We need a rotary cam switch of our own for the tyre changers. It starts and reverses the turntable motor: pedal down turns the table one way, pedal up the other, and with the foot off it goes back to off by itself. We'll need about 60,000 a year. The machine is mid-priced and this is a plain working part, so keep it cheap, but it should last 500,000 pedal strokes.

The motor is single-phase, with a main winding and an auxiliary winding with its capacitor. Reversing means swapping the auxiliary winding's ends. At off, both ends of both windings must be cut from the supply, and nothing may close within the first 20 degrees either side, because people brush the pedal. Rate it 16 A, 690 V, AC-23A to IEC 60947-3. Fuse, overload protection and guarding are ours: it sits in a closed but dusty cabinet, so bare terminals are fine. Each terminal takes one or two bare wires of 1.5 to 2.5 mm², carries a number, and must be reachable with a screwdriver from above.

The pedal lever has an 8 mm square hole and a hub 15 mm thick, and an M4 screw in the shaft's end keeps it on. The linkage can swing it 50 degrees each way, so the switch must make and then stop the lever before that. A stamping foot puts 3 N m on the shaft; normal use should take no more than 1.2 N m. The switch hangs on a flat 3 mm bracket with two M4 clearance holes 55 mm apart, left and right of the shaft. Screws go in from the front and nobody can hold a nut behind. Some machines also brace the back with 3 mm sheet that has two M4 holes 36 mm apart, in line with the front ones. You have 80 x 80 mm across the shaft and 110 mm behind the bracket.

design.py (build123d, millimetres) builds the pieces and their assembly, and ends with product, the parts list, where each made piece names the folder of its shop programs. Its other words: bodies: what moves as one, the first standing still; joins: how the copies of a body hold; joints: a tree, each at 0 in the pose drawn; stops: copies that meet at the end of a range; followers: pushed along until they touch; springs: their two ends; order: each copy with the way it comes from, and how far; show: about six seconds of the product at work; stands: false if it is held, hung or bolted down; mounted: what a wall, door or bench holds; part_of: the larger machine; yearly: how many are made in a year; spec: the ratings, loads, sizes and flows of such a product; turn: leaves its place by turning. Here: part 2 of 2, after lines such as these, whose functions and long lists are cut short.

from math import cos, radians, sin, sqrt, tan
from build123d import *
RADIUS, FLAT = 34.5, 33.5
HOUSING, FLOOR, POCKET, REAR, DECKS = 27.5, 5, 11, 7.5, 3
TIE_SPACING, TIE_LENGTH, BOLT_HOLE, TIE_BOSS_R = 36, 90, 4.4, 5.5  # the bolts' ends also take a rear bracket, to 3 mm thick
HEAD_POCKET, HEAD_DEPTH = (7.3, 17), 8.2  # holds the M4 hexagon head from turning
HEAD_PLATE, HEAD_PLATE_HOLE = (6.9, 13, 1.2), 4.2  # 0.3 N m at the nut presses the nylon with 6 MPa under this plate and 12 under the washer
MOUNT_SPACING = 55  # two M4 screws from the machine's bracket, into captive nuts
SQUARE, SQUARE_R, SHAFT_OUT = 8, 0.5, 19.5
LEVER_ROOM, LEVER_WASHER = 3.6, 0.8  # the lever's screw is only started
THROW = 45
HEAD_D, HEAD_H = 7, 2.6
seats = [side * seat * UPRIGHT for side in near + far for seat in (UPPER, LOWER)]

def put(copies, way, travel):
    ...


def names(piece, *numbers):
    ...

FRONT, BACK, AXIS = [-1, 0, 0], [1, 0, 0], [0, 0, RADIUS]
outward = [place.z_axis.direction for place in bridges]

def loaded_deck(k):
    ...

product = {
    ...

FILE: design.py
    # A blade squeezes each return spring as it goes in, a nest holds the covers until the next floor is on, and the mechanism is greased
    "order": [
        {"put": ["Front housing-1"]},
        put(names("Mounting nut", 1, 2), BACK, 30),
        put(["Bush-1"], BACK, 30),
        {"group": "shaft", "steps": [{"put": ["Shaft-1"]}, put(["Shaft clip-1"], [0, 1, 0], 15), *[put([plate], FRONT, 35) for plate in names("Stop plate", 1, 2)]]},
        put(["@shaft"], BACK, 55),
        put(["Return wheel-1"], BACK, 80),
        *[step for n in (1, 2) for step in (
            {"group": f"slide {n}", "steps": [{"put": [f"Slide-{n}"]}, put([f"Roller-{n}"], -outward[n - 1], 6), put([f"Return spring-{n}"], outward[n - 1], 12)]},
            put([f"@slide {n}"], BACK, 20))],
        put(["Closing plate-1"], BACK, 75),
        put(names("Head plate", 1, 2), FRONT, 12),
        put(names("Tie bolt", 1, 2), FRONT, 100),
        put(names("Tie sleeve", 1, 2), BACK, 85),  # the sleeved bolts guide the decks
        *[step for k in range(DECKS) for step in loaded_deck(k)],
        *[put([copy], BACK, 25) for copy in ("End plate-1", "Rear cover-1")],
        *[put(names(piece, 1, 2), BACK, 12) for piece in ("Tie washer", "Tie lock washer", "Tie nut")],
        put(names("Comb link", 1, 2), [0, -1, 0], 20),
        put(names("Cross link", 1, 2), [0, 1, 0], 20),
        *[put([f"{piece}-{n}"], seat.z_axis.direction, 30) for n, seat in enumerate(seats, 1) for piece in ("Wire clamp", "Lock washer", "Terminal screw")],
        put(["Lever screw-1", "Lever lock washer-1", "Lever washer-1"], FRONT, 15),
    ],
    "show": [{"move": {"turn": angle}, "seconds": 1.5} for angle in (THROW, 0, -THROW, 0)],
    "spec": {
        "size": [SHAFT_OUT + LEVER_ROOM + HEAD_H + HEAD_DEPTH - HEAD_PLATE[2] + TIE_LENGTH, 2 * FLAT, 2 * RADIUS],
        "volts": 690,  # at 16 A; fuse, earth and the guard over the bare terminals are the machine's
        "mates": [["Front housing-1", f"holes {MOUNT_SPACING}"], ["Rear cover-1", f"holes {TIE_SPACING}"]],
        "loads": [{"joint": "turn", "newton_metres": 3}],  # the pedal's lever on the square, against the stops
    },
    "stands": False,
    "mounted": ["Front housing-1"],
    "part_of": "tyre changer",
}
